**Product**
A low-profile warehouse transport robot. It drives under a storage rack, lifts it and carries it to a picking station.

**Who needs it**
Warehouse operators who run fenced goods-to-person fields. They own their fleets, and their own technicians do the repairs.

**Work**
- Payload 600 kg, lifted 60 mm within 4 s.
- The lifted load's centre of mass may be 1.1 m above the floor and 80 mm off centre. No wheel may leave the floor in normal driving.
- Travel at 1.8 m/s empty and 1.5 m/s loaded. Stop within 3 m of detecting an obstacle.
- Turn on the spot without turning the rack. Turn a full rack by 90 degrees within 2.5 s.
- Run an 8-hour shift on one charge.

**Site**
- Racks are 880 mm square, with their underside 290 mm above the floor and 800 mm clear between the legs in both directions.
- The robot turns within a 1.1 m circle.
- Code labels lie on the floor at each stopping place and under the middle of each rack. The robot reads both while standing there.
- Existing docks have two sprung pins for 8 mm sockets, one 25 mm above the other, with their middle 149 mm above the floor. They supply 48 V at 60 A and push with up to 200 N.
- Dusty concrete, with steps up to 4 mm.
- The mezzanine allows 180 kg per empty robot.

**Repair**
- One technician changes a drive wheel or a motor fuse within 30 minutes, with hand tools and stands.
- No greasing more than once a year.

**Safety**
- ISO 3691-4. People enter the field only when it is stopped.

**Volume and cost**
- 800 robots a year.
- Production cost at most €10,000 each.

---

**What the rack asks for**

The rack sets the outline. I take 275 mm of the 290 mm height, so a 60 mm stroke lifts the rack's feet 45 mm. A width of 702 mm leaves 49 mm to each leg. The robot must also turn under a lifted rack whose legs hang around it. Their inner corners stand 400 × √2 = 566 mm from the centre, so I trim the robot's corners to a radius of 486 mm. The safety edge's end caps reach about 495 mm.

With its rack the robot weighs about 760 kg. A stop at 1.0 m/s² needs 760 N from the wheels. The rack's high centre makes that stop the hardest case for the running gear.

**Six wheels on an uneven floor**

Two driven wheels in the middle let the robot turn on the spot, and four casters steady the rack. On a rigid chassis a 4 mm step would unload a driven wheel. Sprung drive wheels don't suit this range of loads. At a friction of 0.4 the loaded stop needs 1,900 N on the wheels, but the empty robot weighs only about 1,570 N, so such springs would lift it off its casters.

I therefore rest the chassis on three pivots. Each front pivot carries a rocker with a drive wheel 175 mm behind it and a caster 210 mm ahead. The rear casters share a cross beam, 560 mm behind the front pivots. With the weight centred, the wheels' share is then 210/560 = 37.5 %, empty or loaded.

The worst stop has the rack 80 mm forward. The rack then puts 5,890 × 95/560 = 1,000 N on the rear beam, and the robot's body adds about 380 N. Braking takes off 600 × 1.0 × 1.02/0.56 = 1,090 N. About 290 N remains, so I limit braking to 1.0 m/s² and starting to 0.6 m/s². The beam swings 1.5 degrees. With both casters swung inward, 208 mm apart, that allows a 5.4 mm step.

Rockers and beam are sand-cast ductile iron with 20 mm webs. Their pivots are 20 mm pins in PTFE-lined bushes, which need no grease.

**Driving**

A start needs (760 × 0.6 + 150 N rolling)/2 × 0.1 m = 30 Nm a wheel. A 750 W servo gives 2.39 × 15 × 0.92 = 33 Nm through a 15:1 reducer, and 95 Nm at peak covers the 38 Nm of the stop. At 3,000 rpm the 200 mm wheel runs at 2.09 m/s. An in-line gearmotor would reach to within 40 mm of the centre line, through the lift, so the reducer is right-angled and the motor lies fore and aft.

The hub is turned aluminium with a TPU tread moulded on. Eighteen pockets in the rim carry the torque.

**Lifting around an open centre**

Both code labels lie on the centre line, so the middle stays open for two back-to-back cameras. That rules out a central screw. Four corner screws would leave it open, but they need a synchronising drive and clean, greased threads in a dusty robot. I choose four levers on two cross shafts. Two tie rods couple the shafts, and one crank drives them.

Load and lift head weigh 6.3 kN. At mid-stroke the crank lifts 32.5 mm a radian, which takes 206 Nm and friction against the reducer's 260 Nm. Another 750 W servo drives it at 256:1. The motor could overload that reducer, so its driver limits the torque. The connecting rod carries up to 7.7 kN, 27 mm from the output flange, which is rated for 10 kN at 30 mm. The front shaft's 6206 bearings see less than 8 kN against a static rating of about 11 kN.

The crank's dead centres lie 1.1 mm below and 1.8 mm above the stroke, so an overrun only squeezes rubber buffers. Two 25 mm posts in graphite-bronze bushes guide the lift frame. The motor stand is bolted to the right bearing block, so the rod's thrust closes between two aluminium plates above the chassis casting.

Levers, links and rods are laser-cut S355 plate. They need no tooling, which suits 800 robots a year and the cost limit.

**Turning the rack**

A sealed slewing ring stands on the lift frame and carries the top plate. The heights add up: frame 228, ring 35, plate 8 and rubber pad 4 give 275 mm. Inside its 242 mm bore, 120 mm stays open for the camera's view.

A full rack has an inertia of 600 × 0.88²/6 = 77 kg m². A quarter turn in 2.5 s needs 1.0 rad/s², so 77 Nm and friction. A 400 W servo through 25:1 and a 20:140 tooth pair gives about 195 Nm. The pinion then sees 28 Nm, and its reducer allows 40 Nm. The plate carries no wires, so there is no slip ring.

**Chassis and skin**

A welded steel chassis would need many machined pads and would distort. Cast iron with the same walls would weigh 2.7 times as much as aluminium, which the mezzanine limit rules out. I use one A356 sand casting with a 7 mm floor and 9 mm ribs, milled at its seats, its rim and the groove for the safety edge. Die-casting tools of this size can't be recovered at this volume. The lift frame is also an A356 sand casting.

The two shell halves are vacuum-formed ABS, 3 mm thick. The end panels carry lights, ports and buttons, so they are injection-moulded. Flat aluminium covers close the sides.

**Power, wiring and stopping**

The bought battery holds 48 × 36 = 1,730 Wh and lies at the rear, beside the charging port. Four drivers stand on the chassis for cooling, with their fuses facing the side covers. The harness runs over a shelf above each rocker. Wheel-motor leads have slack for the swing, and those of the turntable motor hang in loops for the 60 mm rise.

A safety laser scanner looks forward 3 m. The robot reverses only to dock, unloaded, at 0.015 m/s behind a pressure-sensitive edge that stands 4 mm proud. With the 0.12 s counted for the forward stop it would run 13 mm from 0.08 m/s, but from 0.015 m/s it runs 1.9 mm. The safety controller watches this speed.

**Building and repairing it**

Seats, rockers and beam go onto the chassis first. The lift shafts, lift gearmotor and lift head follow, then most of the electronics, the wheels, panels and battery. The top plate goes on next; the shells slide in under it, and the side covers come last.

For a wheel change, eight M4 screws free the side cover. Six M8 screws free the wheel, which slides 5 mm off its pilot and drops through the floor.

**Check against the brief**

- Payload and lift: force and time met by calculation. The stroke is 60 mm. At 70 degrees/s even half a crank turn takes 2.6 of the 4 s. Each lift bends the 14 mm rod pins with 7,700 × 7/269 = 200 MPa, so their fatigue has to be worked out.
- Wheels on the floor: about 290 N remains on the rear beam in the worst stop. This is thin, and to be tested: if the rack's sway adds 27 % to the braking, the beam lifts, and the loaded ramp must be softer.
- Speed: met, 2.09 m/s at rated motor speed against 1.8 m/s.
- Stopping: 2.09²/2 + 2.09 × 0.12 s = 2.4 m. To be tested on dusty floors, because with the rack 80 mm to one side the lighter wheel needs a friction of about 0.36. If it slips, 0.5 m/s² still stops a loaded robot from 1.5 m/s in 2.4 m.
- Robot turning under a still rack: met, since the turntable turns endlessly. Quarter turn of a full rack: met by calculation.
- Shift: 1,730 Wh at an assumed 200 W average gives 8.6 h, but 6.9 h once the cells have aged to 80 %. The average has to be worked out from a shift's trips; above 173 W the battery must grow. To be tested.
- Rack fit and turning circle: met, 275 of 290 mm high, 702 of 800 mm wide and about 990 of 1,100 mm across the circle.
- Codes: the view is open; reading is to be tested.
- Dock: socket positions met, 25 mm apart and 149 mm up; heating at 60 A and the 200 N push are to be tested.
- Steps: the rear beam's swing allows 5.4 mm; climbing 4 mm on loaded 52 mm casters is missed from standstill. The front pair needs 2,330 × √(26² − 22²)/22 = 1,470 N, but at a friction of 0.4 the wheels grip 1,120 N. The caster wheels must be larger; crossing at speed is to be tested.
- Mass: met at about 160 of 180 kg, my sum of the pieces, though I had aimed at 144 kg.
- Repair time and greasing interval: to be tested. The ring's open teeth are the doubtful point for grease; a dry-running pinion is the way out.
- ISO 3691-4: to be assessed. In docking the robot stops within 1.9 of the edge's 4 mm; whether the edge switches within the other 2.1 mm is to be tested.
- Cost: not costed; the parts must be priced before release. Sand castings, plate linkage, formed shells and one servo type for wheels and lift serve it.

Two more weak spots stay open. Changing the battery means taking off the top plate; the buyer has yet to say if that will do. The raised plate leaves an open gap over the deck, which needs a skirt unless the ISO 3691-4 assessment allows it in a fenced field. Even there, a hand in the gap of a stopped robot is crushed if the lift's brake lets go, so each field is to get a loose prop, not in the model yet, for work under the raised plate: two S355 box bars, 40 × 40 × 4 mm and 900 mm long. They are pushed across the robot 260 mm before and behind its middle, through the 48 mm between shell and plate, and rest on four forked screw stands beside it, each good for 5 kN. The stands are screwed up until the bars touch the plate. With a full rack 80 mm off centre one bar carries 4.1 of the 6.3 kN, which over 800 mm between the stands strains it with at most 130 MPa. The bars fit only near full height, so nobody may reach under a plate that has stuck lower; a shorter prop for that is still to be designed.

design.py (build123d, millimetres) builds the pieces and their assembly, and ends with product, the parts list, where each made piece names the folder of its shop programs. Its other words: bodies: what moves as one, the first standing still; joins: how the copies of a body hold; joints: a tree, each at 0 in the pose drawn; stops: copies that meet at the end of a range; loops: pins that close a linkage; couples: gears, screws, belts and cables; rolls: how it runs on the floor; cables: drawn only; order: each copy with the way it comes from, and how far; show: about six seconds of the product at work; along: threaded on before the wire is fixed; carries: the load of its use; yearly: how many are made in a year; spec: the ratings, loads, sizes and flows of such a product; drives: what moves each axis; tools: tool points with their payload. Part 1 of 4:

FILE: design.py
"""Forward is +y."""

import functools
import math

from build123d import *


# Body plan: flat end arcs, trimmed at the corners by the turning circle
HALF_W, CORNER_R = 348, 30
END_Y, END_R, TURN_R = 468, 700, 486  # depth of the ends
LEAN = 1.3
CREASE_Z, BROW_R, BROW_ARC, BROW_LEAN = 227, 633, 110, 25
TOP_Z, CROWN_R = 275, 7000
SHOULDER_X, SHOULDER_Z, SHOULDER_LEAN = 336, 267, 33

# Shell halves, side covers and end panels
WALL, SEAM, BLEND = 3, 0.5, 7
DECK_Z, DECK_R, DECK_LEAN, DECK_GATE, DECK_HOLE_R = 256, 332, 35, 90, 250
ACCESS_R, ACCESS_D = 313, 16  # the shell's screws stand under notches of the pad, where a key reaches them through the top plate
EAVE_Z, SIDE_T, SIDE_SCREW_RISE = 210, 3, (30, 120)  # under the shell's edge a screwed cover closes each side
COVER_LIP = (250, 32)  # bonded to the cover, it stands behind the seam between the shells
UPRIGHT_Y, UPRIGHT_T, UPRIGHT_FOOT, UPRIGHT_BACK, UPRIGHT_LAP = 286, 12, 18, 20, 12
PANEL_Y = 332
ARCH = [(0, 248), (250, 226.5), (286, 223), (324, 220.5)]
ARCH_CORNER = 24.5
TAB_W, GUSSET_T, GUSSET_H, TABS = 16, 2.4, 30, [(x * s, y) for x, y in ((75, 438), (190, 414)) for s in (1, -1)]
LENS_T, LENS_PLAY, BACKING, MOULD_DRAFT = 2, 0.2, 4.5, 0.6
LENS_X, LENS_FOOT, LENS_CORNER, LENS_INNER_R = 224, 79, 22.5, 13
LENS_TOP = [(LENS_X, 218.5), (236, 222), (280, 219), (325, 217.5)]
LENS_INNER = [(LENS_X, 94.5), (331, 94.5), (328, 199.5), (LENS_X, 206)]
LAMP_SLOT_W, LAMP_SLOTS = 6, [((232, 87), (272, 87)), ((286, 87), (326, 87)), ((232, 212.5), (272, 210.5)), ((286, 210), (322, 208.5))]
LAMP_BAR_W, LAMP_BARS = 4, [((337, 100), (336, 140)), ((336, 154), (335, 194))]
BUTTON_Z, BUTTON_ANGLES, BUTTON_HOLE = 116, (32.5, 36, 39.5), 19.5
STOP_Z, STOP_ANGLE = 154, sum(BUTTON_ANGLES[1:]) / 2
STOP_HOLE, STOP_NOTCH, STOP_SINK, STOP_BRACKET_T = 22.3, (3.2, 13), 14, 4  # IEC 60947-5-1 hole for 1 to 6 mm of panel
WELL_D, WELL_T, WELL_RIM = 73, 1.5, 84  # 20 all round the mushroom, for the gloved fingers that twist it free
STAY_T, STAY_W, STAY_BEND, STAY_R, STAY_FOOT, STAY_Z, STAY_KNEE, STAY_PLATE, STAY_GAP = 5, 20, 7.5, 438, (16, 29), 164, 30, 36, 0.34
LIDAR_SLOT, LIDAR_Z = (340, 20), 184

# Charging port
PORT_Z, PORT_W, PORT_H, PORT_R = 150, 106, 86, 6
POCKET_Y, POCKET_DEPTH, POCKET_GUIDE, POCKET_FLOOR, POCKET_WALL = -421, 43, 18, (65, 61), 2.5
BLOCK_W, BLOCK_H, BLOCK_DEPTH, BLOCK_DROP, EAR_SPAN, EAR_H, EAR_X = 21, 52, 15, 1, 36, 7, 14.5
SOCKET_BORE, SOCKET_PITCH = 8, 25  # the charger's pins carry the contact springs
EAR_DEPTH, SOCKET_D, SOCKET_L, SOCKET_STUD, SOCKET_BASE, SOCKET_MOUTH = 8, 11, 13, 19, 3, 1
POCKET_HOLES = [(x, y) for y in (-2, 8) for x in (22, -22)]

# Chassis
FLOOR_Z, LIP_Z, SKIRT_Z, LIP = 34, 44, 69, 3
SKID, SKID_H, SKID_BLEND = (40, 80), 3, 2
EDGE_Z, EDGE_D, GROOVE, PLUG_D, PLUG_ANGLE = 53.5, 12, 5, 15, 42
FLOOR_T, SKIRT_T, PAD_Z, RIB_Z, RIB_T, DRAFT, STOCK = 7, 12, 46, 62, 9, 2, 1.5
CAMERA_HOLE_R, CASTER_HOLE_R, DRAIN_D, DRAINS = 50, 56, 7, [(s * x, y) for x, y in ((275, 290), (220, -335)) for s in (1, -1)]

# Wheels and suspension
WHEEL_X, TREAD_W = 310, 35
WHEEL_R, RIM_R, DISH_R, WEB_T, HUB_PILOT, HUB_PCD = 100, 93, 80, 12, 32, 48
WHEEL_SLOT_X, WHEEL_SLOT = 289, (45.5, 212)  # the wheel slides off its pilot and drops out through the floor
HUB_X, WHEEL_SLIDE, RIM_GROOVES, RIM_GROOVE_W = WHEEL_X - TREAD_W / 2, 5, (7, 23), 5
RIM_KEYS, RIM_KEY_D, RIM_KEY_DEPTH = 18, 8, 4
CASTER_X, CASTER_R, TRAIL = 122, 26, 18
CASTER_Y, CASTER_H, CASTER_PLATE, CASTER_PLATE_T, CASTER_BOLTS = 385, 72, 74, 7, 60  # screwed on from below, through the floor's openings
# The chassis rests on three pivots, and the wheels carry 37 % of the weight. With 600 kg centred 1.1 m up, all six stay loaded to 2.1 m/s2 forward and 1.7 sideways;
# with the rack 80 off centre, to 1.3 and 1.0, and the lighter wheel needs a friction of 0.36 in a stop at 1.0 m/s2 and 0.33 in a start at 0.6.
# The caster beam swings just enough for a 5 mm step; on its stop the outer rear caster widens the stance.
PIVOT_X, PIVOT_Y, PIVOT_Z, PIVOT_D, PIVOT_HEAD, SWINGS = 250, 175, 82, 20, 24, (3, 3, 1.5)
BOSS_R, BOSS_W, BUSH_D, BUSH_FLANGE = 22, 40, 23, 1.5
SEAT_W, SEAT_L, SEAT_SOLE, SEAT_GAP, SEAT_BOLTS, FORK_MOUTH = 70, 90, 10, 43.4, (54, 70), 1
SEAT_DOWELS, SEAT_DOWEL_DEPTH = [(0, t * 35) for t in (1, -1)], 8  # they set the wheels' toe within 0.05 degrees
ARM_T, ARM_TOP, ARM_FOOT, BEAM_FOOT, PAD_TOP = 20, 18, 23.6, 24.7, 4  # the milled feet end the swing on the seats' soles
FOOT_PAD = (18, 100)  # stock under a rocker's foot
DRIVE_X, DRIVE_PLATE, DRIVE_PILOT, DRIVE_BOLTS, DRIVE_RATIO = 272, (104, 100, 14), 80, 76, 15
DRIVE_INPUT, DRIVE_MOTOR_Y, MOTOR_PIT = 45, 72, (56, 100, -170)
GUARD_X, GUARD_W, GUARD_Y, GUARD_SCREW_Y = 312, 44, 122, 137
SHELF_X, SHELF_W, SHELF_Z, SHELF_DROP = 249, 70, 192, 18

# Servo motors: flange, pilot, bolt circle, bolt, shaft, shaft length, body length
SERVO_750, SERVO_400, GRUB_Z = (80, 70, 90, 6, 19, 35, 145), (60, 50, 70, 5, 14, 30, 118), 15

# Lift. The crank's dead centres lie 1.1 under and 1.8 over the stroke, so an overrun only squeezes the buffers
STROKE = 60
BUFFER_D, BUFFER_BORE, BUFFER_T = 34, 24, 5
SHAFT_YS, SHAFT_Z, SHAFT_D, JOURNAL_D, HEX = (63, -197), 98, 35, 30, 26
BEARING_X, BEARING_D, BEARING_W, BEARING_SEAT, BEARING_FIT, BEARING_FLOAT = 104, 62, 16, 61.98, 0.01, 0.3  # ball bearing 6206 on k5 and in N7
STAND_T, BLOCK_R, BLOCK_BOLT, BLOCK_DOWEL, BLOCK_WEB, FOOT_H, DOWEL_DEPTH = 20, 39, 50, 30, 48, 20, 9
LAP_AT, LAP_PITCH, LAP_W = (138, 88), 20, 44  # where the motor stand is bolted to the right bearing block
LEVER_X, LEVER_T, LEVER_L, LEVER_HUB, LEVER_EYE, TIE_ANGLE, ROD_ANGLE = 131, 19, 70, 28, 18, 102, 62
LEVER_PLATE, CLIP_PLAY = 20, 0.2  # hot-rolled plate of 19.4 to 21.3 is faced on both sides, so that every clip finds its groove open
BAR_T, BAR_W, EYE_R, LINK_L, ROD_L, BIG_END_R = 12, 18, 16, 128, 140, 22
ROD_BOW = 8  # the connecting rod arches over the clip of the lever's link pin, up to the crank's dead centre
BALL_D, BALL_W, BALL_SEAT, BALL_SHOULDER = 30, 10, 29.97, 27.5  # spherical bearing GE17UK
PIN_D, PIN_PLAY, PIN_SEAT, PIN_SLIP, PIN_FREE, LINK_BUSH_D, LOCK_W, LOCK_DEPTH, LOCK_R = 17, 0.04, 14, 0.02, 14, 19, 7.5, 1, 1.5
CRANK_Y, CRANK_Z, THROW, CRANK_T, CRANK_HUB, CRANK_PILOT, CRANK_SINK = 225, 110, 31, 20, 35, 6, (14, 9)
CRANK_PLATE = 25  # faced on both sides, as the crank grips the reducer's flange and places the connecting rod
COVER_X, COVER_Z, COVER_W, COVER_SCREWS = 158, 174, 110, [(173, CRANK_Y + t * 25) for t in (1, -1)]
STAND_X, STAND_R, STAND_PILOT, STAND_PCD, STAND_BOLTS, STAND_DOWEL, LIFT_RATIO, LIFT_BOX_L = 64, 60, 80, 100, (73, 103), 88, 256, 128
POST_Y, POST_D, POST_PLAY, POST_FOOT, POST_FLATS, POST_STUD, POST_PILOT, POST_PILOT_L, PILOT_PLAY = 101, 25, 0.08, 35, 30, 26, 20, 6, 0.04
GUIDE_Z, GUIDE_L, GUIDE_SPIGOT, GUIDE_PCD = 182, 59, 4, 51
LUG_Y, LUG_Z, LUG_R, FRAME_Z, FRAME_T, FRAME_HALF, FRAME_HOLE_R, GUIDE_BORE, RING_PAD = 130, 196, 19, 228, 12, 150, 62, 38, 1.5

# Turntable
PLATE_R, PLATE_Z, PLATE_T, PAD_R, PAD_T, NOTCHES, NOTCH_W = 330, 263, 8, 324, 4, 12, 24
PLATE_HOLE_R, PAD_HOLE_R, NOTCH_DEPTH, EYEBOLT_PCD = 60, 180, 20, 200
MODULE, RING_TEETH, PINION_TEETH, BACKLASH, TURN_RATIO = 2.5, 140, 20, 0.15, 25
RING_BORE_R, RACE_R, RING_H, INNER_PCD, OUTER_PCD, RING_SCREWS = 121, 150, 30, 270, 322, 8
PINION_ANGLE, PINION_Z, PINION_H, PINION_BORE, PINION_KEY, KEYWAY = -110, 232, 22, 16, 5, 2.3  # key DIN 6885
WINDOW_D, WINDOW_T, WINDOW_PCD, FENCE_BORE, FENCE_D, FENCE_H, FENCE_PCD, FENCE_SINK = 156, 4, 138, 61, 88, 33, 74, 5
TURN_PILOT, TURN_PCD, TURN_INPUT, TURN_MOTOR_X, TURN_SINK, ZERO_Y = 50, 70, 66, 52, 7, 195

# Trays, brackets and boards
SHEET, TRAY_T, FRONT_T, TRAY_Z, BOARD_T = 2, 4, 6, 117, 1.6
CROSS_Y, SPINE_X, SILL_X, KEEL_X, KEEL_W = 303, 114, 173, 110, 26
RELIEF_L, RELIEF_W, RELIEF_Z = 32, 16, 54  # the sills are milled back where the heads of the link pins come down beside them
TRAY_POSTS = [(x * s, y) for x, y in ((SPINE_X, CROSS_Y), (200, CASTER_Y)) for s in (1, -1)]
BATTERY, BATTERY_Y, MAT_T, STRAP_W, STRAP_SCREW = (420, 136, 116), -330, 6, 50, (231, 13)
TONGUE_X, TONGUE_W, CHOCK_X, CHOCK_W, CHOCK_H, CUSHION_L, HANDLE_X = 33, 30, 115, 110, 22, 240, 165
CAMERA_Z, CAMERA_LEG, CAMERA_FOOT, CAMERA_EAR, CAMERA_L, RING_LIGHT_BOLTS = 163, 58, (76, 13), (25, 10), 34, 30
LAMP_ANGLE, LAMP_R, LAMP_BAR, LAMP_BOARD, LAMP_BAND, LAMP_Z, LAMP_SCREW, LAMP_FOOT = 36, 450, 65, (144, 134), 18, 147, 24, (13, 25)
SWITCH_X, SWITCH_FOOT, SWITCH_OFFSET = -183, [(-200, 108), (-200, 138)], 9
DRIVER_Y, DRIVER_PITCH, DRIVER_H, DRIVER_PLUGS, CHOPPER_AT, FUSE_Z = 215, 110, 98, (-38, -19, 0, 19, 38), (-19, -30), 70
CONTACTOR_X, CONTACTOR_Y, CONTACTOR_PITCH, BUS_Y, BUS_PITCH = 62, -110, 54, -68, 48
PRECHARGE_Y, CHARGE_AT, SHUNT_AT, SHUNT_PITCH = -147, (-250, -255), (240, -255), 90
SPEAKER_Y, SPEAKER_BOLTS = 372, 53
LIDAR_Y, LIDAR_BOLTS, LIDAR_W, LIDAR_H, LIDAR_PLUG_Z = 421, 44, 80, 86, 20
CONTROLLER_AT, CONTROLLER_BOLTS, ANTENNAS, CONTROLLER_PORTS = (-112, 355), (130, 60), [(10, 20), (-50, 20)], [(x, -29) for x in range(-48, 49, 12)]
CONVERTER_AT, CONVERTER_PITCH, CONVERTER_PLUGS = (0, 338), 70, [(x, -18) for x in range(-22, 23, 11)]
SAFETY_AT, SAFETY_PITCH, SAFETY_H, SAFETY_PLUGS = (169, 342), 88, 70, [(x, y) for x in (-11, 11) for y in range(-28, 29, 14)]
LIDAR_INPUT, RESET_INPUT, WATCHDOG_INPUT, WATCHDOG_OUTPUT = (-13, 41, LIDAR_PLUG_Z), (13, 41, 45), (-13, -41, 30), (48, -41, 30)  # plugs on the ends of the safety controller and the computer
IO_AT, IO_BOARD, IO_BOLTS, IO_RISE = (92, 356), (102, 80), (92, 70), 12
IO_PLUGS = [(x, y) for y in (-32, 32) for x in range(-35, 36, 14)]

PITCH = {3: 0.5, 4: 0.7, 5: 0.8, 6: 1, 8: 1.25, 10: 1.5, 16: 2}
CLEAR = {3: 3.4, 4: 4.5, 5: 5.5, 6: 6.6, 8: 9, 10: 11}
TAP_DRILL = {3: 2.5, 4: 3.3, 5: 4.2, 6: 5, 8: 6.8, 10: 8.5, 16: 14}
UP, DOWN = (Align.CENTER, Align.CENTER, Align.MIN), (Align.CENTER, Align.CENTER, Align.MAX)
CUT, KEEP, ASIDE = Mode.SUBTRACT, Mode.INTERSECT, Mode.PRIVATE
SIDES = (1, -1)
UNDERSIDE = Plane((0, 0, 0), x_dir=(1, 0, 0), z_dir=(0, 0, -1))


def sin(a):
    return math.sin(math.radians(a))


def cos(a):
    return math.cos(math.radians(a))


def tan(a):
    return math.tan(math.radians(a))


def polar(r, a, c=(0, 0)):
    return (c[0] + r * cos(a), c[1] + r * sin(a))


def bearing(a, b):
    return math.degrees(math.atan2(b[1] - a[1], b[0] - a[0]))


def circle_of(d, count, start=0, c=(0, 0)):
    return [polar(d / 2, start + 360 * k / count, c) for k in range(count)]


def square_of(w, h, c=(0, 0)):
    return [(c[0] + s * w / 2, c[1] + t * h / 2) for s in SIDES for t in SIDES]


def elbow(a, ra, b, rb):
    """Where a bar ra long from a meets a bar rb long from b, to the right of the line from a to b."""
    d = math.dist(a, b)
    return polar(ra, bearing(a, b) - math.degrees(math.acos((d * d + ra * ra - rb * rb) / (2 * d * ra))), a)


# The lift linkage as it stands lowered, in y and z
LEVER_TIP = elbow((SHAFT_YS[0], SHAFT_Z), LEVER_L, (LUG_Y, LUG_Z), LINK_L)
LEVER_TILT = bearing((SHAFT_YS[0], SHAFT_Z), LEVER_TIP)
TIPS = [polar(LEVER_L, LEVER_TILT, (y, SHAFT_Z)) for y in SHAFT_YS]
TIE_EYES = [polar(LEVER_L, LEVER_TILT + TIE_ANGLE, (y, SHAFT_Z)) for y in SHAFT_YS]
ROD_EYE = polar(LEVER_L, LEVER_TILT + ROD_ANGLE, (SHAFT_YS[0], SHAFT_Z))
CRANK_PIN = elbow((CRANK_Y, CRANK_Z), THROW, ROD_EYE, ROD_L)
CRANK_TILT = bearing((CRANK_Y, CRANK_Z), CRANK_PIN)
TIE_L = SHAFT_YS[0] - SHAFT_YS[1]
PINION_AT = polar(MODULE * (RING_TEETH + PINION_TEETH) / 2, PINION_ANGLE)
FRAME_UNDER, DECK_UNDER, TRAY_TOP, FRONT_TOP = FRAME_Z - FRAME_T, DECK_Z - WALL, TRAY_Z + TRAY_T, TRAY_Z + FRONT_T
POST_TOP, POST_SHOULDER = GUIDE_Z + GUIDE_SPIGOT + STROKE + BUFFER_T, GUIDE_Z - GUIDE_L - BUFFER_T
ACCESS_HOLES = circle_of(2 * ACCESS_R, NOTCHES, 180 / NOTCHES)
SHELL_HOLES = [(s * x, -y) for x, y in (ACCESS_HOLES[0], ACCESS_HOLES[2]) for s in SIDES]
STRAP_Y, UPRIGHT_Z, FOOT_PITCH = SHELL_HOLES[2][1], RIB_Z + SHEET, GUARD_W - 20

# Tapped holes in the chassis: name -> thread, height of the face, depth of thread, places
LAMP_TURNS = [(s, t) for t in (-1, 1) for s in SIDES]
CHASSIS_TAPS = {
    "seat": (8, PAD_Z, 12, [p for s in SIDES for p in square_of(*SEAT_BOLTS, (s * PIVOT_X, PIVOT_Y))] + square_of(*SEAT_BOLTS[::-1], (0, -CASTER_Y))),
    "block": (10, RIB_Z, 20, [(s * SPINE_X, y + t * BLOCK_BOLT) for y in SHAFT_YS for s in SIDES for t in SIDES]),
    "stand": (10, RIB_Z, 20, [(STAND_X + STAND_T / 2, CRANK_Y + d) for d in STAND_BOLTS]),
    "post": (16, RIB_Z, 28, [(0, t * POST_Y) for t in SIDES]),
    "tray": (6, RIB_Z, 12, [(x, t * y) for t in SIDES for x, y in TRAY_POSTS]),
    "guard": (6, RIB_Z, 12, [p for s in SIDES for p in square_of(FOOT_PITCH, 2 * GUARD_SCREW_Y, (s * GUARD_X, 0))]),
    "upright": (6, UPRIGHT_Z, 14, [p for s in SIDES for p in square_of(FOOT_PITCH, 2 * UPRIGHT_Y, (s * GUARD_X, 0))]),
    "driver": (4, RIB_Z, 10, [(s * GUARD_X, t * DRIVER_Y + u * DRIVER_PITCH / 2) for s, t in LAMP_TURNS for u in SIDES]),
    "camera": (4, RIB_Z, 10, square_of(2 * CAMERA_FOOT[0], 2 * CAMERA_FOOT[1])),
    "contactor": (4, RIB_Z, 10, square_of(2 * CONTACTOR_X, CONTACTOR_PITCH, (0, CONTACTOR_Y))),
    "bus": (4, RIB_Z, 10, [(s * BUS_PITCH / 2, BUS_Y) for s in SIDES]),
    "charge": (4, RIB_Z, 10, [(CHARGE_AT[0] + s * CONTACTOR_PITCH / 2, CHARGE_AT[1]) for s in SIDES]),
    "resistor": (4, RIB_Z, 10, [(s * BUS_PITCH / 2, PRECHARGE_Y) for s in SIDES] + [(SHUNT_AT[0] + s * SHUNT_PITCH / 2, SHUNT_AT[1]) for s in SIDES]),
    "lamp": (4, RIB_Z, 10, [(s * ((LAMP_R - d) * sin(LAMP_ANGLE) + LAMP_BAR * cos(LAMP_ANGLE)), t * ((LAMP_R - d) * cos(LAMP_ANGLE) - LAMP_BAR * sin(LAMP_ANGLE))) for s, t in LAMP_TURNS for d in LAMP_FOOT]),
    "stay": (6, RIB_Z, 14, [polar(STAY_R - d, t * (90 + s * STOP_ANGLE)) for s, t in LAMP_TURNS for d in STAY_FOOT]),
    "cover": (4, RIB_Z, 10, COVER_SCREWS),
    "switch": (4, PAD_Z, 12, SWITCH_FOOT),
    "speaker": (4, PAD_Z, 12, square_of(SPEAKER_BOLTS, SPEAKER_BOLTS, (0, SPEAKER_Y))),
    "panel": (4, SKIRT_Z, 10, [(x, t * y) for t in (-1, 1) for x, y in TABS]),
}
# A dowel and a diamond pin locate each bearing block, each pivot seat and the slewing ring, and one dowel the motor stand
DIAMOND_SHANK, DIAMOND_HEAD, DIAMOND_LAND, DIAMOND_D, RING_DIAMOND_D = 8.02, 9, 1.6, 7.95, 7.85  # shank p6 in H7
CHASSIS_DOWELS = [(s * SPINE_X, y + t * BLOCK_DOWEL) for s in SIDES for y, t in zip(SHAFT_YS, SIDES)] + [(STAND_X + STAND_T / 2, CRANK_Y + STAND_DOWEL)]
PAD_DOWELS = [(s * PIVOT_X, PIVOT_Y + y) for s in SIDES for _, y in SEAT_DOWELS] + [(y, -CASTER_Y) for _, y in SEAT_DOWELS]
SILL_RELIEFS = [(s * (SILL_X - RIB_T / 2 + STOCK - RELIEF_W / 2), y) for s in SIDES for y, _ in TIPS]
SOUND_HOLES = [(0, SPEAKER_Y), *circle_of(34, 8, 0, (0, SPEAKER_Y))]
CHASSIS_PADS = [*[((s * PIVOT_X, PIVOT_Y), SEAT_W + 4, SEAT_L + 4) for s in SIDES], ((0, -CASTER_Y), SEAT_L + 4, SEAT_W + 4), ((0, SPEAKER_Y), 72, 72), ((-200, 123), 34, 42)]


# ---- Features that many pieces share ----

def drills(points, d, depth, on=Plane.XY):
    return [on * Solid.make_cylinder(d / 2, depth, Plane((*p, -depth))) for p in points]


def taps(points, d, depth, on=Plane.XY, through=False):
    """Threads depth below the plane; a blind one is drilled two pitches deeper."""
    return drills(points, d, depth, on) + ([] if through else drills(points, TAP_DRILL[d], 2 * PITCH[d], on.offset(-depth)))


def holes(points, d, depth, on=Plane.XY):
    """Holes that go depth below the plane."""
    add(drills(points, d, depth, on), mode=CUT)


def tapped(points, d, depth, on=Plane.XY, through=False):
    add(taps(points, d, depth, on, through), mode=CUT)


def lead_in(points, d, on=Plane.XY, size=0.5):
    with Locations(on), Locations(*points):
        Cone(d / 2, d / 2 + size, size, align=DOWN, mode=CUT)


def mouths(points, d, thick, size=0.5):
    """Lead-ins at both ends of holes through a plate that lies on z = 0."""
    lead_in(points, d, Plane.XY.offset(thick), size)
    lead_in([(x, -y) for x, y in points], d, UNDERSIDE, size)


def rod(d, z0, z1, at=(0, 0), mode=Mode.ADD):
    with Locations((*at, z0)):
        Cylinder(d / 2, z1 - z0, align=UP, mode=mode)


def slab(w, h, z0, z1, r=0, at=(0, 0), mode=Mode.ADD, taper=0):
    with BuildSketch(Plane.XY.offset(z0)) as face:
        with Locations(at):
            RectangleRounded(w, h, r) if r else Rectangle(w, h)
    return extrude(face.sketch, amount=z1 - z0, taper=taper, mode=mode)


def lock_groove(d, z):
    """The groove round a pin in which the tip of a set screw stands."""
    with BuildSketch(Plane.XZ) as groove:
        with Locations((d / 2 - LOCK_DEPTH + 2 * LOCK_R, z)):
            RectangleRounded(4 * LOCK_R, LOCK_W, LOCK_R)
    revolve(groove.sketch, Axis.Z, mode=CUT)


def hexagon(flats, z0, z1, turn=0, mode=Mode.ADD):
    with BuildSketch(Plane.XY.offset(z0)) as face:
        RegularPolygon(flats / 2, 6, major_radius=False, rotation=turn)
    extrude(face.sketch, amount=z1 - z0, mode=mode)


def turned(profile, mode=Mode.ADD):
    """Revolves a profile of (radius, z) about Z."""
    with BuildSketch(Plane.XZ) as face:
        Polygon(*profile, align=None)
    revolve(face.sketch, Axis.Z, mode=mode)


def arm(a, ra, b, rb):
    """The outline round two eyes."""
    way = bearing(a, b)
    spread = math.degrees(math.acos((ra - rb) / math.dist(a, b)))
    with BuildSketch() as outline:
        with BuildLine():
            Line(polar(ra, way - spread, a), polar(rb, way - spread, b))
            ThreePointArc(polar(rb, way - spread, b), polar(rb, way, b), polar(rb, way + spread, b))
            Line(polar(rb, way + spread, b), polar(ra, way + spread, a))
            ThreePointArc(polar(ra, way + spread, a), polar(ra, way + 180, a), polar(ra, way - spread, a))
        make_face()
    return outline.sketch


def band(points, width, radius):
    """A strip of even width along a line with rounded corners."""
    with BuildSketch() as outline:
        with BuildLine() as middle:
            FilletPolyline(*points, radius=radius)
        trace(middle.line, line_width=width)
    return outline.sketch


def bent(points, t, width, radius=None):
    """Sheet t thick along a middle line in x and z; the inside radius is t, unless given."""
    extrude(Plane.XZ * band(points, t, (radius or t) + t / 2), amount=width / 2, both=True)


def top_hat(inside, height, foot):
    """The middle line of a bracket that stands on z = 0, inside wide and height high."""
    half = [(foot, SHEET / 2), (inside / 2 + SHEET / 2, SHEET / 2), (inside / 2 + SHEET / 2, height - SHEET / 2)]
    return [(-x, z) for x, z in half] + half[::-1]


def gear_outline(teeth, thinner):
    """Involute teeth of 20 degrees, the first on +x."""
    pitch = MODULE * teeth / 2
    base, tip, root = pitch * cos(20), pitch + MODULE, pitch - 1.25 * MODULE
    involute = lambda r: math.degrees(math.sqrt(max(r / base, 1) ** 2 - 1) - math.acos(min(base / r, 1)))
    half = lambda r: 90 / teeth - math.degrees(thinner / 2 / pitch) + involute(pitch) - involute(r)
    start = max(base, root)
    radii = (start, (start + tip) / 2, tip)
    step = 360 / teeth
    with BuildLine() as tooth:
        for s in SIDES:
            ThreePointArc(*[polar(r, s * half(r)) for r in radii])
            if start > root:
                Line(polar(root, s * half(start)), polar(start, s * half(start)))
        Line(polar(tip, -half(tip)), polar(tip, half(tip)))
        Line(polar(root, half(start)), polar(root, step - half(start)))
    return Face(Wire([edge.rotate(Axis.Z, k * step) for k in range(teeth) for edge in tooth.edges()]))


# ---- The skin, and the covers cut from it ----

def end_arcs(inset):
    with BuildSketch() as outline:
        Circle(TURN_R - inset)
        for t in SIDES:
            with Locations((0, t * (END_R - END_Y))):
                Circle(END_R - inset, mode=KEEP)
    return outline.sketch


def plan(inset=0.0):
    with BuildSketch() as outline:
        add(end_arcs(inset))
        Rectangle(2 * (HALF_W - inset), 4 * END_Y, mode=KEEP)
        fillet([v for v in outline.vertices() if abs(v.X) > HALF_W - inset - 1], CORNER_R - inset)
    return outline.sketch


@functools.cache
def skin(depth=0.0):
    """The rear half of the body, depth under its outside; it runs on past the skirt and the seam."""
    below, past = 15, 20
    brow_y = BROW_R - END_Y + (CREASE_Z - SKIRT_Z) * tan(LEAN)
    brow = (BROW_R - BROW_ARC * cos(BROW_LEAN), CREASE_Z - BROW_ARC * sin(BROW_LEAN))
    with BuildPart() as body:
        extrude(Plane.XY.offset(SKIRT_Z - below) * plan(depth - below * tan(LEAN)), amount=TOP_Z - SKIRT_Z + 2 * below, taper=LEAN)
        with BuildSketch(Plane.YZ.shift_origin((0, brow_y, 0))):
            with Locations(brow):
                Circle(BROW_ARC - depth)
            Rectangle(brow[0], brow[1] + BROW_ARC - depth, align=Align.MIN)
            Rectangle(brow[0] + BROW_ARC - depth, brow[1], align=Align.MIN)
        revolve(axis=Axis((0, brow_y, 0), (0, 0, 1)), mode=KEEP)
        with BuildSketch(Plane.XZ.offset(-past)):
            with Locations((0, TOP_Z - CROWN_R)):
                Circle(CROWN_R - depth)
            x = SHOULDER_X - depth / cos(SHOULDER_LEAN)
            half = [(x + SHOULDER_Z * tan(SHOULDER_LEAN), 0), (x - 20 * tan(SHOULDER_LEAN), SHOULDER_Z + 20)]
            Polygon(*half, *[(-u, z) for u, z in half[::-1]], align=None, mode=KEEP)
        extrude(amount=TURN_R + past, mode=KEEP)
    return body.part


@functools.cache
def hood(depth=0.0):
    """The skin with its edges blended, and the well in which the top plate lies; the well opens out at the sides."""
    grow = BLEND * tan(45 - DECK_LEAN / 2)
    with BuildPart() as body:
        add(skin(BLEND))
        with Locations((0, 0, DECK_Z - BLEND)):
            Cone(DECK_R + grow, DECK_R + grow + 30 * tan(DECK_LEAN), 30, align=UP, mode=CUT)
        with BuildSketch(Plane.YZ):
            half = [(DECK_GATE + grow, DECK_Z - BLEND), (DECK_GATE + grow + 30 * tan(DECK_LEAN), DECK_Z - BLEND + 30)]
            Polygon(*half, *[(-y, z) for y, z in half[::-1]], align=None)
        extrude(amount=HALF_W + 10, both=True, mode=CUT)
        offset(amount=BLEND - depth, kind=Kind.ARC)
    return body.part


def arch(gap=0.0):
    """The outline of an end panel, in x and z."""
    crown, haunch, sag, corner = [(x, z + gap) for x, z in ARCH]
    centre, r = (corner[0], corner[1] - ARCH_CORNER - gap), ARCH_CORNER + gap
    foot = (HALF_W + 6, SKIRT_Z - 30)
    with BuildSketch() as outline:
        with BuildLine():
            ThreePointArc((-haunch[0], haunch[1]), crown, haunch)
            for s in SIDES:
                side = lambda p: (s * p[0], p[1])
                ThreePointArc(side(haunch), side(sag), side(corner))
                ThreePointArc(side(corner), side(polar(r, 45, centre)), side(polar(r, 0, centre)))
                Line(side(polar(r, 0, centre)), side(foot))
            Line(foot, (-foot[0], foot[1]))
        make_face()
    return outline.sketch


def lens_outline(grow=0.0):
    """The right-hand C, in x and z; it runs out past the side of the body."""
    end, peak, sag, corner = LENS_TOP
    centre = (corner[0], corner[1] - LENS_CORNER)
    with BuildSketch() as outline:
        with BuildLine():
            Polyline(polar(LENS_CORNER, 0, centre), (HALF_W + 4, LENS_FOOT), (LENS_X, LENS_FOOT), LENS_INNER[0])
            FilletPolyline(*LENS_INNER, radius=LENS_INNER_R)
            Polyline(LENS_INNER[-1], end, peak)
            ThreePointArc(peak, sag, corner)
            ThreePointArc(corner, polar(LENS_CORNER, 45, centre), polar(LENS_CORNER, 0, centre))
        make_face()
        if grow:
            offset(amount=grow)
    return outline.sketch


def from_end(outline, start=PANEL_Y - 12):
    """An outline in x and z, carried out through the rear end."""
    with BuildPart() as prism:
        extrude(Plane.XZ.offset(start) * outline, amount=TURN_R - start, dir=(0, -1, 0))
    return prism.part


def light_prism(grow=0.0):
    """The right-hand C, carried out through the rear end with draft."""
    with BuildPart() as prism:
        extrude(Plane.XZ.offset(PANEL_Y - 12) * lens_outline(grow - 60 * tan(MOULD_DRAFT)), amount=120, dir=(0, -1, 0), taper=-MOULD_DRAFT)
    return prism.part


def on_corner(angle, z):
    """The plane that touches the rear right corner of the body, angle from the centre line."""
    r = TURN_R - (z - SKIRT_Z) * tan(LEAN)
    return Plane((r * sin(angle), -r * cos(angle), z), x_dir=(cos(angle), sin(angle), 0), z_dir=(sin(angle) * cos(LEAN), -cos(angle) * cos(LEAN), sin(LEAN)))


BUTTON_FACES, STOP_FACE = [on_corner(a, BUTTON_Z) for a in BUTTON_ANGLES], on_corner(-STOP_ANGLE, STOP_Z)


def make_shell():
    """With its four screws out it lifts by 5 and slides off its end of the robot, under the lowered top plate."""
    with BuildPart() as shell:
        add(hood())
        add(hood(WALL), mode=CUT)
        split(bisect_by=Plane.XY.offset(EAVE_Z))
        split(bisect_by=Plane.XZ.offset(SEAM))
        add(from_end(arch(SEAM), PANEL_Y - SEAM), mode=CUT)
        holes([(0, 0)], 2 * DECK_HOLE_R, 2 * WALL, Plane.XY.offset(DECK_Z + 1))
        holes(SHELL_HOLES, 7, 2 * WALL, Plane.XY.offset(DECK_Z + 1))
    return shell.part


# A side cover has its outside on z = 0, and its y runs up from the skirt
SIDE_FACE = Plane((HALF_W, 0, SKIRT_Z), x_dir=(0, 1, 0), z_dir=(cos(LEAN), 0, sin(LEAN)))
UPRIGHT_YS = [t * y for y in (GUARD_SCREW_Y, UPRIGHT_Y) for t in SIDES]
SIDE_SCREWS, SINK = [(y, rise) for y in UPRIGHT_YS for rise in SIDE_SCREW_RISE], {4: 9, 8: 18}  # countersinks for ISO 10642


def side_outline():
    with BuildSketch() as outline:
        with Locations((0, SEAM)):
            RectangleRounded(2 * (PANEL_Y - SEAM), EAVE_Z - SKIRT_Z - 2 * SEAM, 1.5, align=(Align.CENTER, Align.MIN))
    return outline.sketch


def make_side_cover():
    """It swings out at the bottom and drops clear of the shells. Behind it lie the wheel's screws, and two servo drivers with their fuses."""
    with BuildPart() as cover:
        extrude(side_outline(), amount=-SIDE_T)
        holes(SIDE_SCREWS, CLEAR[4], SIDE_T)
        lead_in(SIDE_SCREWS, CLEAR[4], size=(SINK[4] - CLEAR[4]) / 2)
    return cover.part


def make_cover_lip():
    with BuildPart() as lip:
        slab(*COVER_LIP, 0, SIDE_T, 6)
    return lip.part


# An upright lies on z = 0, with x pointing out of the robot and y up from the middle of its foot
UPRIGHT_FACE = Plane((HALF_W - GUARD_X, SKIRT_Z - UPRIGHT_Z, UPRIGHT_T / 2), x_dir=(0, 0, -1), z_dir=(cos(LEAN), sin(LEAN), 0)).offset(-SIDE_T)
UPRIGHT_STEP = Plane((0, UPRIGHT_FOOT, UPRIGHT_T / 2), x_dir=(1, 0, 0), z_dir=(0, 1, 0))
UPRIGHT_TAPS, UPRIGHT_HOLES, UPRIGHT_TAP_L = [(0, rise) for rise in SIDE_SCREW_RISE], [(s * FOOT_PITCH / 2, 0) for s in SIDES], 13


def upright_outline():
    """It reaches out over the skirt to carry the side cover, and its tip stands 1 behind the edge of the shell."""
    on_face = lambda rise, depth=0: tuple(UPRIGHT_FACE.from_local_coords((0, rise, -depth)))[:2]
    eave, half = EAVE_Z - SKIRT_Z, GUARD_W / 2
    heel, tip = on_face(1.5), on_face(eave + UPRIGHT_LAP, 1)
    with BuildSketch() as outline:
        Polygon((-half, 0), (half, 0), (half, heel[1]), heel, on_face(eave - 6), on_face(eave - 1, 1), tip, (UPRIGHT_BACK, tip[1]), (UPRIGHT_BACK, UPRIGHT_FOOT), (-half, UPRIGHT_FOOT), align=None)
        fillet(outline.vertices().filter_by(lambda v: v.Y > 1), 2)
    return outline.sketch


def make_cover_upright():
    with BuildPart() as upright:
        extrude(upright_outline(), amount=UPRIGHT_T, dir=(0, 0, 1))
        holes(UPRIGHT_HOLES, CLEAR[6], UPRIGHT_FOOT, UPRIGHT_STEP)
        tapped(UPRIGHT_TAPS, 4, UPRIGHT_TAP_L, UPRIGHT_FACE, through=True)
    return upright.part


@functools.cache
def stepped_skin(depth, step, grow):
    """The skin at depth, stepped down to step behind both lights."""
    with BuildPart() as seat:
        add(light_prism(grow))
        add(skin(step), mode=CUT)
    with BuildPart() as body:
        add(skin(depth))
        add([seat.part, seat.part.mirror(Plane.YZ)], mode=CUT)
        split(bisect_by=Plane.XZ.offset(PANEL_Y - 2 * (depth > 0)))
    return body.part


@functools.cache
def panel_moulding(front):
    with BuildSketch() as windows:
        for width, slots in ((LAMP_SLOT_W, LAMP_SLOTS), (LAMP_BAR_W, LAMP_BARS)):
            for a, b in slots:
                add(arm(a, width / 2, b, width / 2))
        mirror(about=Plane.YZ)
        with Locations((0, LIDAR_Z if front else PORT_Z)):
            SlotOverall(*LIDAR_SLOT) if front else RectangleRounded(PORT_W, PORT_H, PORT_R)
        if front:
            with Locations((STOP_FACE.offset(-WALL).origin.X, STOP_Z)):  # the stop well passes through it at a slant
                Ellipse((WELL_D / 2 + 1) * cos(STOP_ANGLE) + WALL / 2, WELL_D / 2 + 1)
    with BuildPart() as tabs:
        for x, y in TABS:
            with BuildSketch(Plane.XZ.offset(y + 32)):
                with Locations((x, SKIRT_Z)):
                    Rectangle(TAB_W, 2 * (WALL + 28.5 * tan(MOULD_DRAFT)))
            extrude(amount=-40, taper=MOULD_DRAFT)
            with BuildPart():
                with BuildSketch(Plane.XZ.offset(y + 32)):
                    with Locations(*[(x + s * (TAB_W / 2 - 2), SKIRT_Z) for s in SIDES]):
                        Rectangle(GUSSET_T, 3 * GUSSET_H)
                extrude(amount=-39, taper=MOULD_DRAFT)
                split(bisect_by=Plane((x, 8 - y, SKIRT_Z), z_dir=(0, -GUSSET_H, -30)))
        split(bisect_by=Plane.XY.offset(SKIRT_Z))
        add(skin(WALL / 2), mode=KEEP)
    with BuildPart() as panel:
        add(stepped_skin(0, LENS_T, LENS_PLAY))
        add(stepped_skin(WALL, BACKING, 2), mode=CUT)
        add(from_end(arch()), mode=KEEP)
        split(bisect_by=Plane.XY.offset(SKIRT_Z))
        add(from_end(windows.sketch), mode=CUT)
        add(tabs.part)
    return panel.part


def end_panel(front):
    with BuildPart() as panel:
        add(panel_moulding(front))
        holes([(x, -y) for x, y in TABS], CLEAR[4], WALL, Plane.XY.offset(SKIRT_Z + WALL))
        for plane in BUTTON_FACES:
            holes([(0, 0)], BUTTON_HOLE, 3 * WALL, plane.offset(WALL))
    return panel.part


def make_rear_panel():
    return end_panel(False)


def make_front_panel():
    return end_panel(True)


@functools.cache
def make_right_lens():
    with BuildPart() as lens:
        add(light_prism())
        split(bisect_by=Plane.XZ.offset(PANEL_Y))
        add(skin(), mode=KEEP)
        add(skin(LENS_T), mode=CUT)
    return lens.part


def make_left_lens():
    with BuildPart() as lens:
        add(make_right_lens())
        mirror(about=Plane.YZ, mode=Mode.REPLACE)
    return lens.part


def funnel(inset, floor, past=0.0):
    """The charging pocket, inset under its outside; z points out of the robot. Its straight end centres the charger's nose before the pins reach the block."""
    neck = (POCKET_FLOOR[0] - 2 * inset, POCKET_FLOOR[1] - 2 * inset, PORT_R - inset)
    mouth = (PORT_W - 1 - 2 * inset, PORT_H - 1 - 2 * inset, PORT_R - inset)
    with BuildPart() as body:
        for z, (w, h, r), draft in ((floor, neck, 0), (POCKET_GUIDE + inset / 2, neck, 0.6), (POCKET_DEPTH - 3 + inset / 2, mouth, 0), (POCKET_DEPTH + past, mouth, 0.2)):
            with BuildSketch(Plane.XY.offset(z)):
                RectangleRounded(w + draft, h + draft, r)
        loft(ruled=True)
    return body.part


SOCKETS = [(0, t * SOCKET_PITCH / 2) for t in SIDES]
BLOCK_EARS = [(s * EAR_X, 0) for s in SIDES]
POCKET_DRILLING = [(POCKET_HOLES + [(x, y - BLOCK_DROP) for x, y in BLOCK_EARS], CLEAR[3]), ([(x, y - BLOCK_DROP) for x, y in SOCKETS], CLEAR[6])]


def make_charging_pocket():
    with BuildPart() as pocket:
        add(funnel(0, 0))
        add(funnel(POCKET_WALL, POCKET_WALL, 1), mode=CUT)
        for points, d in POCKET_DRILLING:
            holes(points, d, POCKET_WALL, Plane.XY.offset(POCKET_WALL))
    return pocket.part


def block_outline():
    with BuildSketch() as outline:
        RectangleRounded(BLOCK_W, BLOCK_H, 3)
        RectangleRounded(EAR_SPAN, EAR_H, 0.5)
        fillet([v for v in outline.vertices() if abs(abs(v.X) - BLOCK_W / 2) < 0.01 and abs(v.Y) < EAR_H], 1.6)
    return outline.sketch


def make_contact_block():
    with BuildPart() as block:
        extrude(block_outline(), amount=EAR_DEPTH)
        slab(BLOCK_W, BLOCK_H, 0, BLOCK_DEPTH, 3)
        holes(SOCKETS, SOCKET_BORE, BLOCK_DEPTH, Plane.XY.offset(BLOCK_DEPTH))
        lead_in(SOCKETS, SOCKET_BORE, Plane.XY.offset(BLOCK_DEPTH), SOCKET_MOUTH)
        holes(SOCKETS, SOCKET_D, SOCKET_L, Plane.XY.offset(SOCKET_L))
        tapped(BLOCK_EARS, 3, EAR_DEPTH, Plane.XY.offset(EAR_DEPTH), through=True)
    return block.part


def make_charging_socket():
    r = SOCKET_D / 2 - 0.05
    with BuildPart() as socket:
        turned([(0, -SOCKET_STUD), (2.3, -SOCKET_STUD), (3, 0.7 - SOCKET_STUD), (3, -2), (2.3, -2), (2.3, 0), (r, 0), (r, SOCKET_L - 0.6), (r - 0.5, SOCKET_L - 0.1), (0, SOCKET_L - 0.1)])
        holes([(0, 0)], SOCKET_BORE, SOCKET_L - SOCKET_BASE - 1, Plane.XY.offset(SOCKET_L))
    return socket.part


# ---- Chassis ----

BOSSES = [(p, POST_FOOT / 2 + 2 if d == 16 else d / 2 + 6, z) for d, z, _, places in CHASSIS_TAPS.values() if z in (RIB_Z, UPRIGHT_Z) for p in places]
BOSSES += [(at, 8, RIB_Z) for at in CHASSIS_DOWELS] + [(at, 11, RIB_Z) for at in [(s * SPINE_X, y) for s in SIDES for y in SHAFT_YS] + [(STAND_X + STAND_T / 2, LAP_AT[0])]]
PLUGS = [Plane((*polar(TURN_R, t * 90 + s * PLUG_ANGLE), EDGE_Z), z_dir=(*polar(1, t * 90 + s * PLUG_ANGLE), 0)) for t in (-1, 1) for s in SIDES]


def panel_lugs(r):
    return [arm((x, y), r, (x, y + math.copysign(24, y)), r) for x, y in CHASSIS_TAPS["panel"][3]]

def chassis_ribs():
    """Ribs and the feet of the bosses, seen from above."""
    aft, fore = SHAFT_YS[1] + BLOCK_BOLT, CRANK_Y - STAND_BOLTS[0]
    runs = [((SPINE_X, -CROSS_Y), (SPINE_X, CROSS_Y)), ((SILL_X, -CROSS_Y), (SILL_X, CROSS_Y)), ((CONTACTOR_X, aft), (CONTACTOR_X, BUS_Y)),
            ((0, -CROSS_Y), (HALF_W, -CROSS_Y)), ((0, aft), (SPINE_X, aft)), ((0, BUS_Y), (SILL_X, BUS_Y)), ((0, fore), (205, fore)), ((0, CROSS_Y), (SILL_X, CROSS_Y)),
            ((0, CAMERA_FOOT[1]), (SILL_X, CAMERA_FOOT[1])), ((0, aft), (0, fore)), ((GUARD_X, CROSS_Y), (HALF_W, CROSS_Y)), ((SILL_X, CHARGE_AT[1]), (GUARD_X, CHARGE_AT[1]))]
    for t in SIDES:
        runs += [((GUARD_X, t * GUARD_SCREW_Y), (GUARD_X, t * CROSS_Y)), ((TRAY_POSTS[2][0], t * CASTER_Y), (TRAY_POSTS[2][0], t * END_Y))]
        runs += [[polar(r, t * (90 - STOP_ANGLE)) for r in (STAY_R - STAY_FOOT[1] if t > 0 else CROSS_Y / cos(STOP_ANGLE), TURN_R)]]
    with BuildSketch() as ribs:
        add([arm(a, RIB_T / 2, b, RIB_T / 2) for a, b in runs])
        for t in SIDES:
            add(arm((GUARD_X - FOOT_PITCH / 2, t * GUARD_SCREW_Y), 9.5, (HALF_W, t * GUARD_SCREW_Y), 9.5))
            add(arm((GUARD_X - FOOT_PITCH / 2, t * UPRIGHT_Y), 9.5, (HALF_W, t * UPRIGHT_Y), 9.5))
            add(arm((0, t * CAMERA_HOLE_R), 36 if t < 0 else RIB_T, (0, t * 60), 34 if t < 0 else RIB_T))
        add(arm((CAMERA_HOLE_R, -CAMERA_FOOT[1]), 8.5, (CAMERA_FOOT[0], -CAMERA_FOOT[1]), 8.5))
        mirror(about=Plane.YZ)
        Circle(CAMERA_HOLE_R + RIB_T)
        x = STAND_X + STAND_T / 2  # the keel and its ribs carry the motor stand
        add([arm((KEEL_X, CAMERA_FOOT[1]), KEEL_W / 2, (KEEL_X, CROSS_Y), KEEL_W / 2), arm((x, CAMERA_FOOT[1]), RIB_T / 2, (x, fore), RIB_T)])
        add([arm((x, y), RIB_T, (KEEL_X, y), RIB_T) for y in (fore, CROSS_Y)])
        add([arm((x, CRANK_Y + STAND_BOLTS[1]), RIB_T, (52, 352), 6), arm((52, 352), 6, (52, END_Y), RIB_T / 2)])
        add([Face(Wire.make_circle(r + 0.3, Plane((*at, 0)))) for at, r, _ in BOSSES])
        add(panel_lugs(8))
    return ribs.sketch


def chassis_bays():
    """The hollows between the ribs, with every corner rounded."""
    with BuildSketch() as bays:
        add(plan(SKIRT_T))
        add(chassis_ribs(), mode=CUT)
    return [Face(bay.outer_wire().offset_2d(-4.2).offset_2d(6.2).offset_2d(-2)) for bay in bays.faces() if bay.area > 300]


def chassis_openings():
    with BuildSketch() as openings:
        with Locations((WHEEL_SLOT_X, 0)):
            Rectangle(*WHEEL_SLOT, align=(Align.MIN, Align.CENTER))
        with Locations((240, 0)):
            Rectangle(114, 120)
        with Locations((DRIVE_X - DRIVE_INPUT, MOTOR_PIT[2])):
            Rectangle(*MOTOR_PIT[:2])  # the motor's end dips into it as the rocker swings
        fillet(openings.vertices(), 8)
        with Locations((CASTER_X, CASTER_Y), (CASTER_X, -CASTER_Y)):
            Circle(CASTER_HOLE_R - 1)
        mirror(about=Plane.YZ)
    return openings.sketch


def hollow(outline, depth):
    with BuildPart() as bay:
        extrude(outline, amount=depth, dir=(0, 0, -1), taper=DRAFT)
        fillet(bay.edges().group_by(Axis.Z)[0], 3)
    return bay.part


def skid():
    """A pad under the floor, blended into it."""
    with BuildPart() as pad:
        slab(SKID[0] + 10, SKID[1] + 10, FLOOR_Z, FLOOR_Z + 1, 12)
        slab(*SKID, FLOOR_Z, FLOOR_Z - SKID_H, 12, taper=15)
        fillet(pad.faces().filter_by(Plane.XY).sort_by(Axis.Z)[1].inner_wires()[0].edges(), SKID_BLEND)
    return pad.part


@functools.cache
def chassis_casting():
    """As it leaves the sand, with stock on the lip, the top of the skirt, the bosses and the pads."""
    floor, ribs = FLOOR_Z + FLOOR_T, RIB_Z - 2
    with BuildPart() as casting:
        extrude(Plane.XY.offset(FLOOR_Z) * plan(-LIP - STOCK), amount=LIP_Z - FLOOR_Z, taper=DRAFT)
        extrude(Plane.XY.offset(LIP_Z) * plan(-(SKIRT_Z - LIP_Z) * tan(LEAN)), amount=SKIRT_Z + STOCK - LIP_Z, taper=LEAN)
        with BuildSketch(Plane.XY.offset(SKIRT_Z + STOCK)):
            add(plan(SKIRT_T - 1))
            add(panel_lugs(7), mode=CUT)
        extrude(amount=ribs - SKIRT_Z - STOCK, taper=DRAFT, mode=CUT)
        add([hollow(Plane.XY.offset(ribs) * bay, ribs - floor) for bay in chassis_bays()], mode=CUT)
        bosses = [Solid.make_cone(r, r - 0.2, z + STOCK - ribs, Plane((*at, ribs))) for at, r, z in BOSSES]
        plinths = [slab(GUARD_X - SILL_X + 6, SEAT_L + 34, floor - 1, LIP_Z, 10, (s * (GUARD_X + SILL_X) / 2, PIVOT_Y + 3), ASIDE, 20) for s in SIDES]
        plinths += [slab(SEAT_L + 16, 160, floor - 1, LIP_Z, 10, (0, -CASTER_Y + 2), ASIDE, 20)]
        skids = [Pos(s * PIVOT_X, PIVOT_Y) * skid() for s in SIDES]
        pads = [slab(w + 1, h + 1, floor - 1, PAD_Z + STOCK, 8, at, ASIDE, 2 * DRAFT) for at, w, h in CHASSIS_PADS]
        add(bosses + plinths + skids + pads)
        extrude(Plane.XY.offset(FLOOR_Z) * chassis_openings(), amount=LIP_Z + 1 - FLOOR_Z, dir=(0, 0, 1), taper=-DRAFT, mode=CUT)
        with Locations((0, 0, FLOOR_Z)):
            Cone(CAMERA_HOLE_R - 1, CAMERA_HOLE_R, ribs - FLOOR_Z, align=UP, mode=CUT)
    return casting.part


def make_chassis():
    with BuildPart() as chassis:
        add(chassis_casting())
        extrude(plan(-LIP), amount=SKIRT_Z, dir=(0, 0, 1), mode=KEEP)
        faced = [tool for at, r, z in BOSSES for tool in drills([at], 2 * r + 0.2, STOCK + 1, Plane.XY.offset(z + STOCK + 1))]
        faced += [slab(w + 1, h + 1, PAD_Z, PAD_Z + STOCK + 1, 8, at, ASIDE) for at, w, h in CHASSIS_PADS]
        with BuildSketch(Plane.XY.offset(RELIEF_Z)) as reliefs:
            with Locations(*SILL_RELIEFS):
                SlotOverall(RELIEF_L, RELIEF_W, rotation=90)
        faced += extrude(reliefs.sketch, amount=RIB_Z - RELIEF_Z, mode=ASIDE).solids()
        with BuildSketch(Plane.XY.offset(EDGE_Z)) as groove:
            Circle(TURN_R + 10)
            add(end_arcs(GROOVE), mode=CUT)
        add(faced + [extrude(groove.sketch, amount=EDGE_D / 2, both=True, mode=ASIDE)], mode=CUT)
        drilled = drills(SOUND_HOLES, 8, PAD_Z - FLOOR_Z, Plane.XY.offset(PAD_Z))
        drilled += drills(DRAINS, DRAIN_D, FLOOR_T, Plane.XY.offset(FLOOR_Z + FLOOR_T))
        drilled += drills(CHASSIS_DOWELS, 8, DOWEL_DEPTH, Plane.XY.offset(RIB_Z))
        drilled += drills(PAD_DOWELS, 8, SEAT_DOWEL_DEPTH, Plane.XY.offset(PAD_Z))
        drilled += [tool for plane in PLUGS for tool in drills([(0, 0)], PLUG_D, SKIRT_T + 4, plane.offset(1))]
        for d, z, depth, places in CHASSIS_TAPS.values():
            through = z - depth <= FLOOR_Z
            drilled += taps(places, d, depth + SKID_H * through, Plane.XY.offset(z), through)
        add(drilled, mode=CUT)
        top, posts = Plane.XY.offset(RIB_Z), CHASSIS_TAPS["post"][3]
        holes(posts, POST_PILOT, POST_PILOT_L + 1, top)
        lead_in(posts, POST_PILOT, top)
        lead_in(CHASSIS_DOWELS, 8, top)
        lead_in(PAD_DOWELS, 8, Plane.XY.offset(PAD_Z))
    return chassis.part


def make_safety_edge():
    r = EDGE_D / 2
    with BuildSketch() as middle:
        add(end_arcs(GROOVE - r))
        fillet(middle.vertices().filter_by(lambda v: 0 < abs(v.X) < HALF_W), 40)
        Polygon((0, 0), *[polar(2 * TURN_R, s * PLUG_ANGLE - 90) for s in SIDES], align=None, mode=KEEP)
    path = Wire(middle.edges().filter_by(GeomType.CIRCLE)).moved(Pos(0, 0, EDGE_Z))
    with BuildPart() as edge:
        with BuildSketch(Plane(path @ 0, z_dir=path % 0)):
            Circle(r)
        sweep(path=path)
        for plane in PLUGS[:2]:
            with BuildSketch(Plane(plane.origin, x_dir=plane.z_dir, z_dir=(0, 0, 1))):
                with Locations((r - GROOVE, 0)):
                    Circle(PLUG_D / 2)
                    Rectangle(SKIRT_T + 1, PLUG_D / 2, align=(Align.MAX, Align.MIN))
                    Rectangle(4 * PLUG_D, PLUG_D, align=(Align.CENTER, Align.MIN), mode=KEEP)
            revolve(axis=Axis(plane.origin, plane.z_dir))
    return edge.part


# ---- Suspension and wheels. Rockers, beam and seats have their origin on the pivot, which runs along x ----

AXLE = (-PIVOT_Y, WHEEL_R - PIVOT_Z)
PLATE_X = DRIVE_X - PIVOT_X
ROCKER_CASTER = (CASTER_X - PIVOT_X, CASTER_Y - PIVOT_Y)
CASTER_SEAT = CASTER_H - PIVOT_Z
ROCKER_PADS, BEAM_PADS = [(ROCKER_CASTER, 135)], [((0, t * CASTER_X), t * 90) for t in SIDES]
CASTER_CLEAR = CASTER_PLATE / 2 + 8


def caster_bolts(pads):
    return [p for at, way in pads for p in circle_of(CASTER_BOLTS * math.sqrt(2), 4, way + 45, at)]


def drafted(outline, below, above):
    """An outline on the parting, drawn up and down with draft."""
    for depth, way in ((above, 1), (below, -1)):
        if depth:
            extrude(outline, amount=depth, dir=(0, 0, way), taper=1.2)


def suspension_casting(web, pads, foot):
    """A web with a pivot boss, and a pad for a caster at each of pads."""
    drafted(web, foot, ARM_TOP)
    for at, way in pads:
        with BuildSketch() as pad:
            with Locations(Location(at, way)), Locations((-5, 0)):
                RectangleRounded(CASTER_PLATE + 14, CASTER_PLATE + 4, 10)
        drafted(pad.sketch, STOCK - CASTER_SEAT, PAD_TOP)
        drafted(arm(polar(-CASTER_CLEAR - 14, way, at), ARM_T / 2 - 1, polar(-10, way, at), 6), 0, ARM_TOP - 1)
    with BuildPart(mode=ASIDE) as boss:
        with BuildSketch() as ends:
            Rectangle(BOSS_W + 2 * STOCK + 1, 2 * BOSS_R + 4)
        drafted(ends.sketch, BOSS_R + 1, BOSS_R + 1)
        Cylinder(BOSS_R, 2 * BOSS_W, rotation=(0, 90, 0), mode=KEEP)
    add(boss.part)


def suspension_machining(pads):
    for s in SIDES:
        slab(16, 2 * BOSS_R + 2, -BOSS_R - 1, BOSS_R + 1, at=(s * (BOSS_W / 2 + 8), 0), mode=CUT)
    holes([(0, 0)], BUSH_D, BOSS_W, Plane.YZ.offset(BOSS_W / 2))
    for s in SIDES:
        lead_in([(0, 0)], BUSH_D, Plane((s * BOSS_W / 2, 0, 0), z_dir=(s, 0, 0)))
    for at, way in pads:
        with Locations(Location((*at, CASTER_SEAT), (0, 0, way))):
            Box(2 * CASTER_CLEAR - 4, 2 * CASTER_CLEAR, STOCK + 1, align=DOWN, mode=CUT)
    tapped(caster_bolts(pads), 6, PAD_TOP - CASTER_SEAT, Plane.XY.offset(PAD_TOP), through=True)


@functools.cache
def rocker_casting():
    w, h, t = DRIVE_PLATE
    x = PLATE_X + t - ARM_T / 2 + 1
    knee = (0, ROCKER_CASTER[1] + ROCKER_CASTER[0])
    with BuildSketch() as web:
        add(band([(x, AXLE[0] + w / 2 - 2), (x, AXLE[0] + 61), (0, AXLE[0] + 88), knee, polar(-CASTER_CLEAR, 135, ROCKER_CASTER)], ARM_T, 16))
    with BuildPart() as plate:
        with BuildSketch() as outline:
            with Locations((PLATE_X + t / 2 - 0.5, AXLE[0])):
                Rectangle(t + 5, w + 2)
        drafted(outline.sketch, h / 2 - AXLE[1], h / 2 + AXLE[1])
        fillet(plate.edges().filter_by(Axis.X).filter_by(lambda e: abs(e.center().Z) > 1), 12)
    with BuildPart() as casting:
        suspension_casting(web.sketch, ROCKER_PADS, ARM_FOOT)
        slab(*FOOT_PAD, -ARM_FOOT, -ARM_FOOT - STOCK, 4, taper=DRAFT)
        add(plate.part)
    return casting.part


@functools.cache
def make_right_rocker():
    w, h, t = DRIVE_PLATE
    with BuildPart() as rocker:
        add(rocker_casting())
        suspension_machining(ROCKER_PADS)
        slab(BOSS_W, FOOT_PAD[1] + 2, -ARM_FOOT - STOCK - 1, -ARM_FOOT, mode=CUT)
        slab(10, w + 6, -h, h, at=(PLATE_X - 5, AXLE[0]), mode=CUT)
        inner = Plane.YZ.offset(PLATE_X + t + 3)
        holes([AXLE], DRIVE_PILOT, t + 3, inner)
        tapped(square_of(DRIVE_BOLTS, DRIVE_BOLTS, AXLE), 8, t + 3, inner, through=True)
    return rocker.part


def make_left_rocker():
    with BuildPart() as rocker:
        add(make_right_rocker())
        mirror(about=Plane.YZ, mode=Mode.REPLACE)
    return rocker.part


@functools.cache
def beam_casting():
    with BuildSketch() as web:
        Rectangle(ARM_T, 2 * (CASTER_X - CASTER_CLEAR))
    with BuildPart() as casting:
        suspension_casting(web.sketch, BEAM_PADS, BEAM_FOOT + STOCK)
    return casting.part


def make_caster_beam():
    with BuildPart() as beam:
        add(beam_casting())
        suspension_machining(BEAM_PADS)
        split(bisect_by=Plane.XY.offset(-BEAM_FOOT))
    return beam.part


def pillow(r, sole, half, foot, blend):
    """The side of a bearing seat: a round head on a sole with two feet."""
    with BuildSketch() as outline:
        with BuildLine():
            for s in SIDES:
                FilletPolyline((s * r, 0), (s * r, foot - sole), (s * half, foot - sole), radius=blend)
            Polyline((half, foot - sole), (half, -sole), (-half, -sole), (-half, foot - sole))
            ThreePointArc((r, 0), (0, r), (-r, 0))
        make_face()
    return outline.sketch


SEAT_DROP, SEAT_EAR = PIVOT_Z - PAD_Z, (SEAT_W + SEAT_GAP) / 4


def seat_section():
    return pillow(BOSS_R, SEAT_DROP, SEAT_L / 2, SEAT_SOLE, 4)


def make_pivot_seat():
    with BuildPart() as seat:
        extrude(Plane.YZ * seat_section(), amount=SEAT_W / 2, both=True)
        slab(SEAT_GAP, SEAT_L, SEAT_SOLE - SEAT_DROP, BOSS_R + 1, mode=CUT)
        slab(SEAT_GAP + 2 * FORK_MOUTH, SEAT_L, BOSS_R, BOSS_R - 2 * FORK_MOUTH, mode=CUT, taper=45)
        holes([(0, 0)], PIVOT_D, SEAT_W, Plane.YZ.offset(SEAT_W / 2))
        lead_in([(0, 0)], PIVOT_D, Plane.YZ.offset(SEAT_W / 2))
        holes(square_of(*SEAT_BOLTS), CLEAR[8], SEAT_DROP)
        holes(SEAT_DOWELS, 8, SEAT_SOLE, UNDERSIDE.offset(SEAT_DROP))
        lead_in(SEAT_DOWELS, 8, UNDERSIDE.offset(SEAT_DROP))
        tapped([(SEAT_EAR, 0)], 6, BOSS_R, Plane.XY.offset(BOSS_R), through=True)
    return seat.part


PIVOT_PIN = [(0, 0), (PIVOT_D / 2 - 1.02, 0), (PIVOT_D / 2 - 0.02, 1), (PIVOT_D / 2 - 0.02, SEAT_W), (PIVOT_HEAD / 2, SEAT_W), (PIVOT_HEAD / 2, SEAT_W + 2.5), (PIVOT_HEAD / 2 - 0.5, SEAT_W + 3), (0, SEAT_W + 3)]
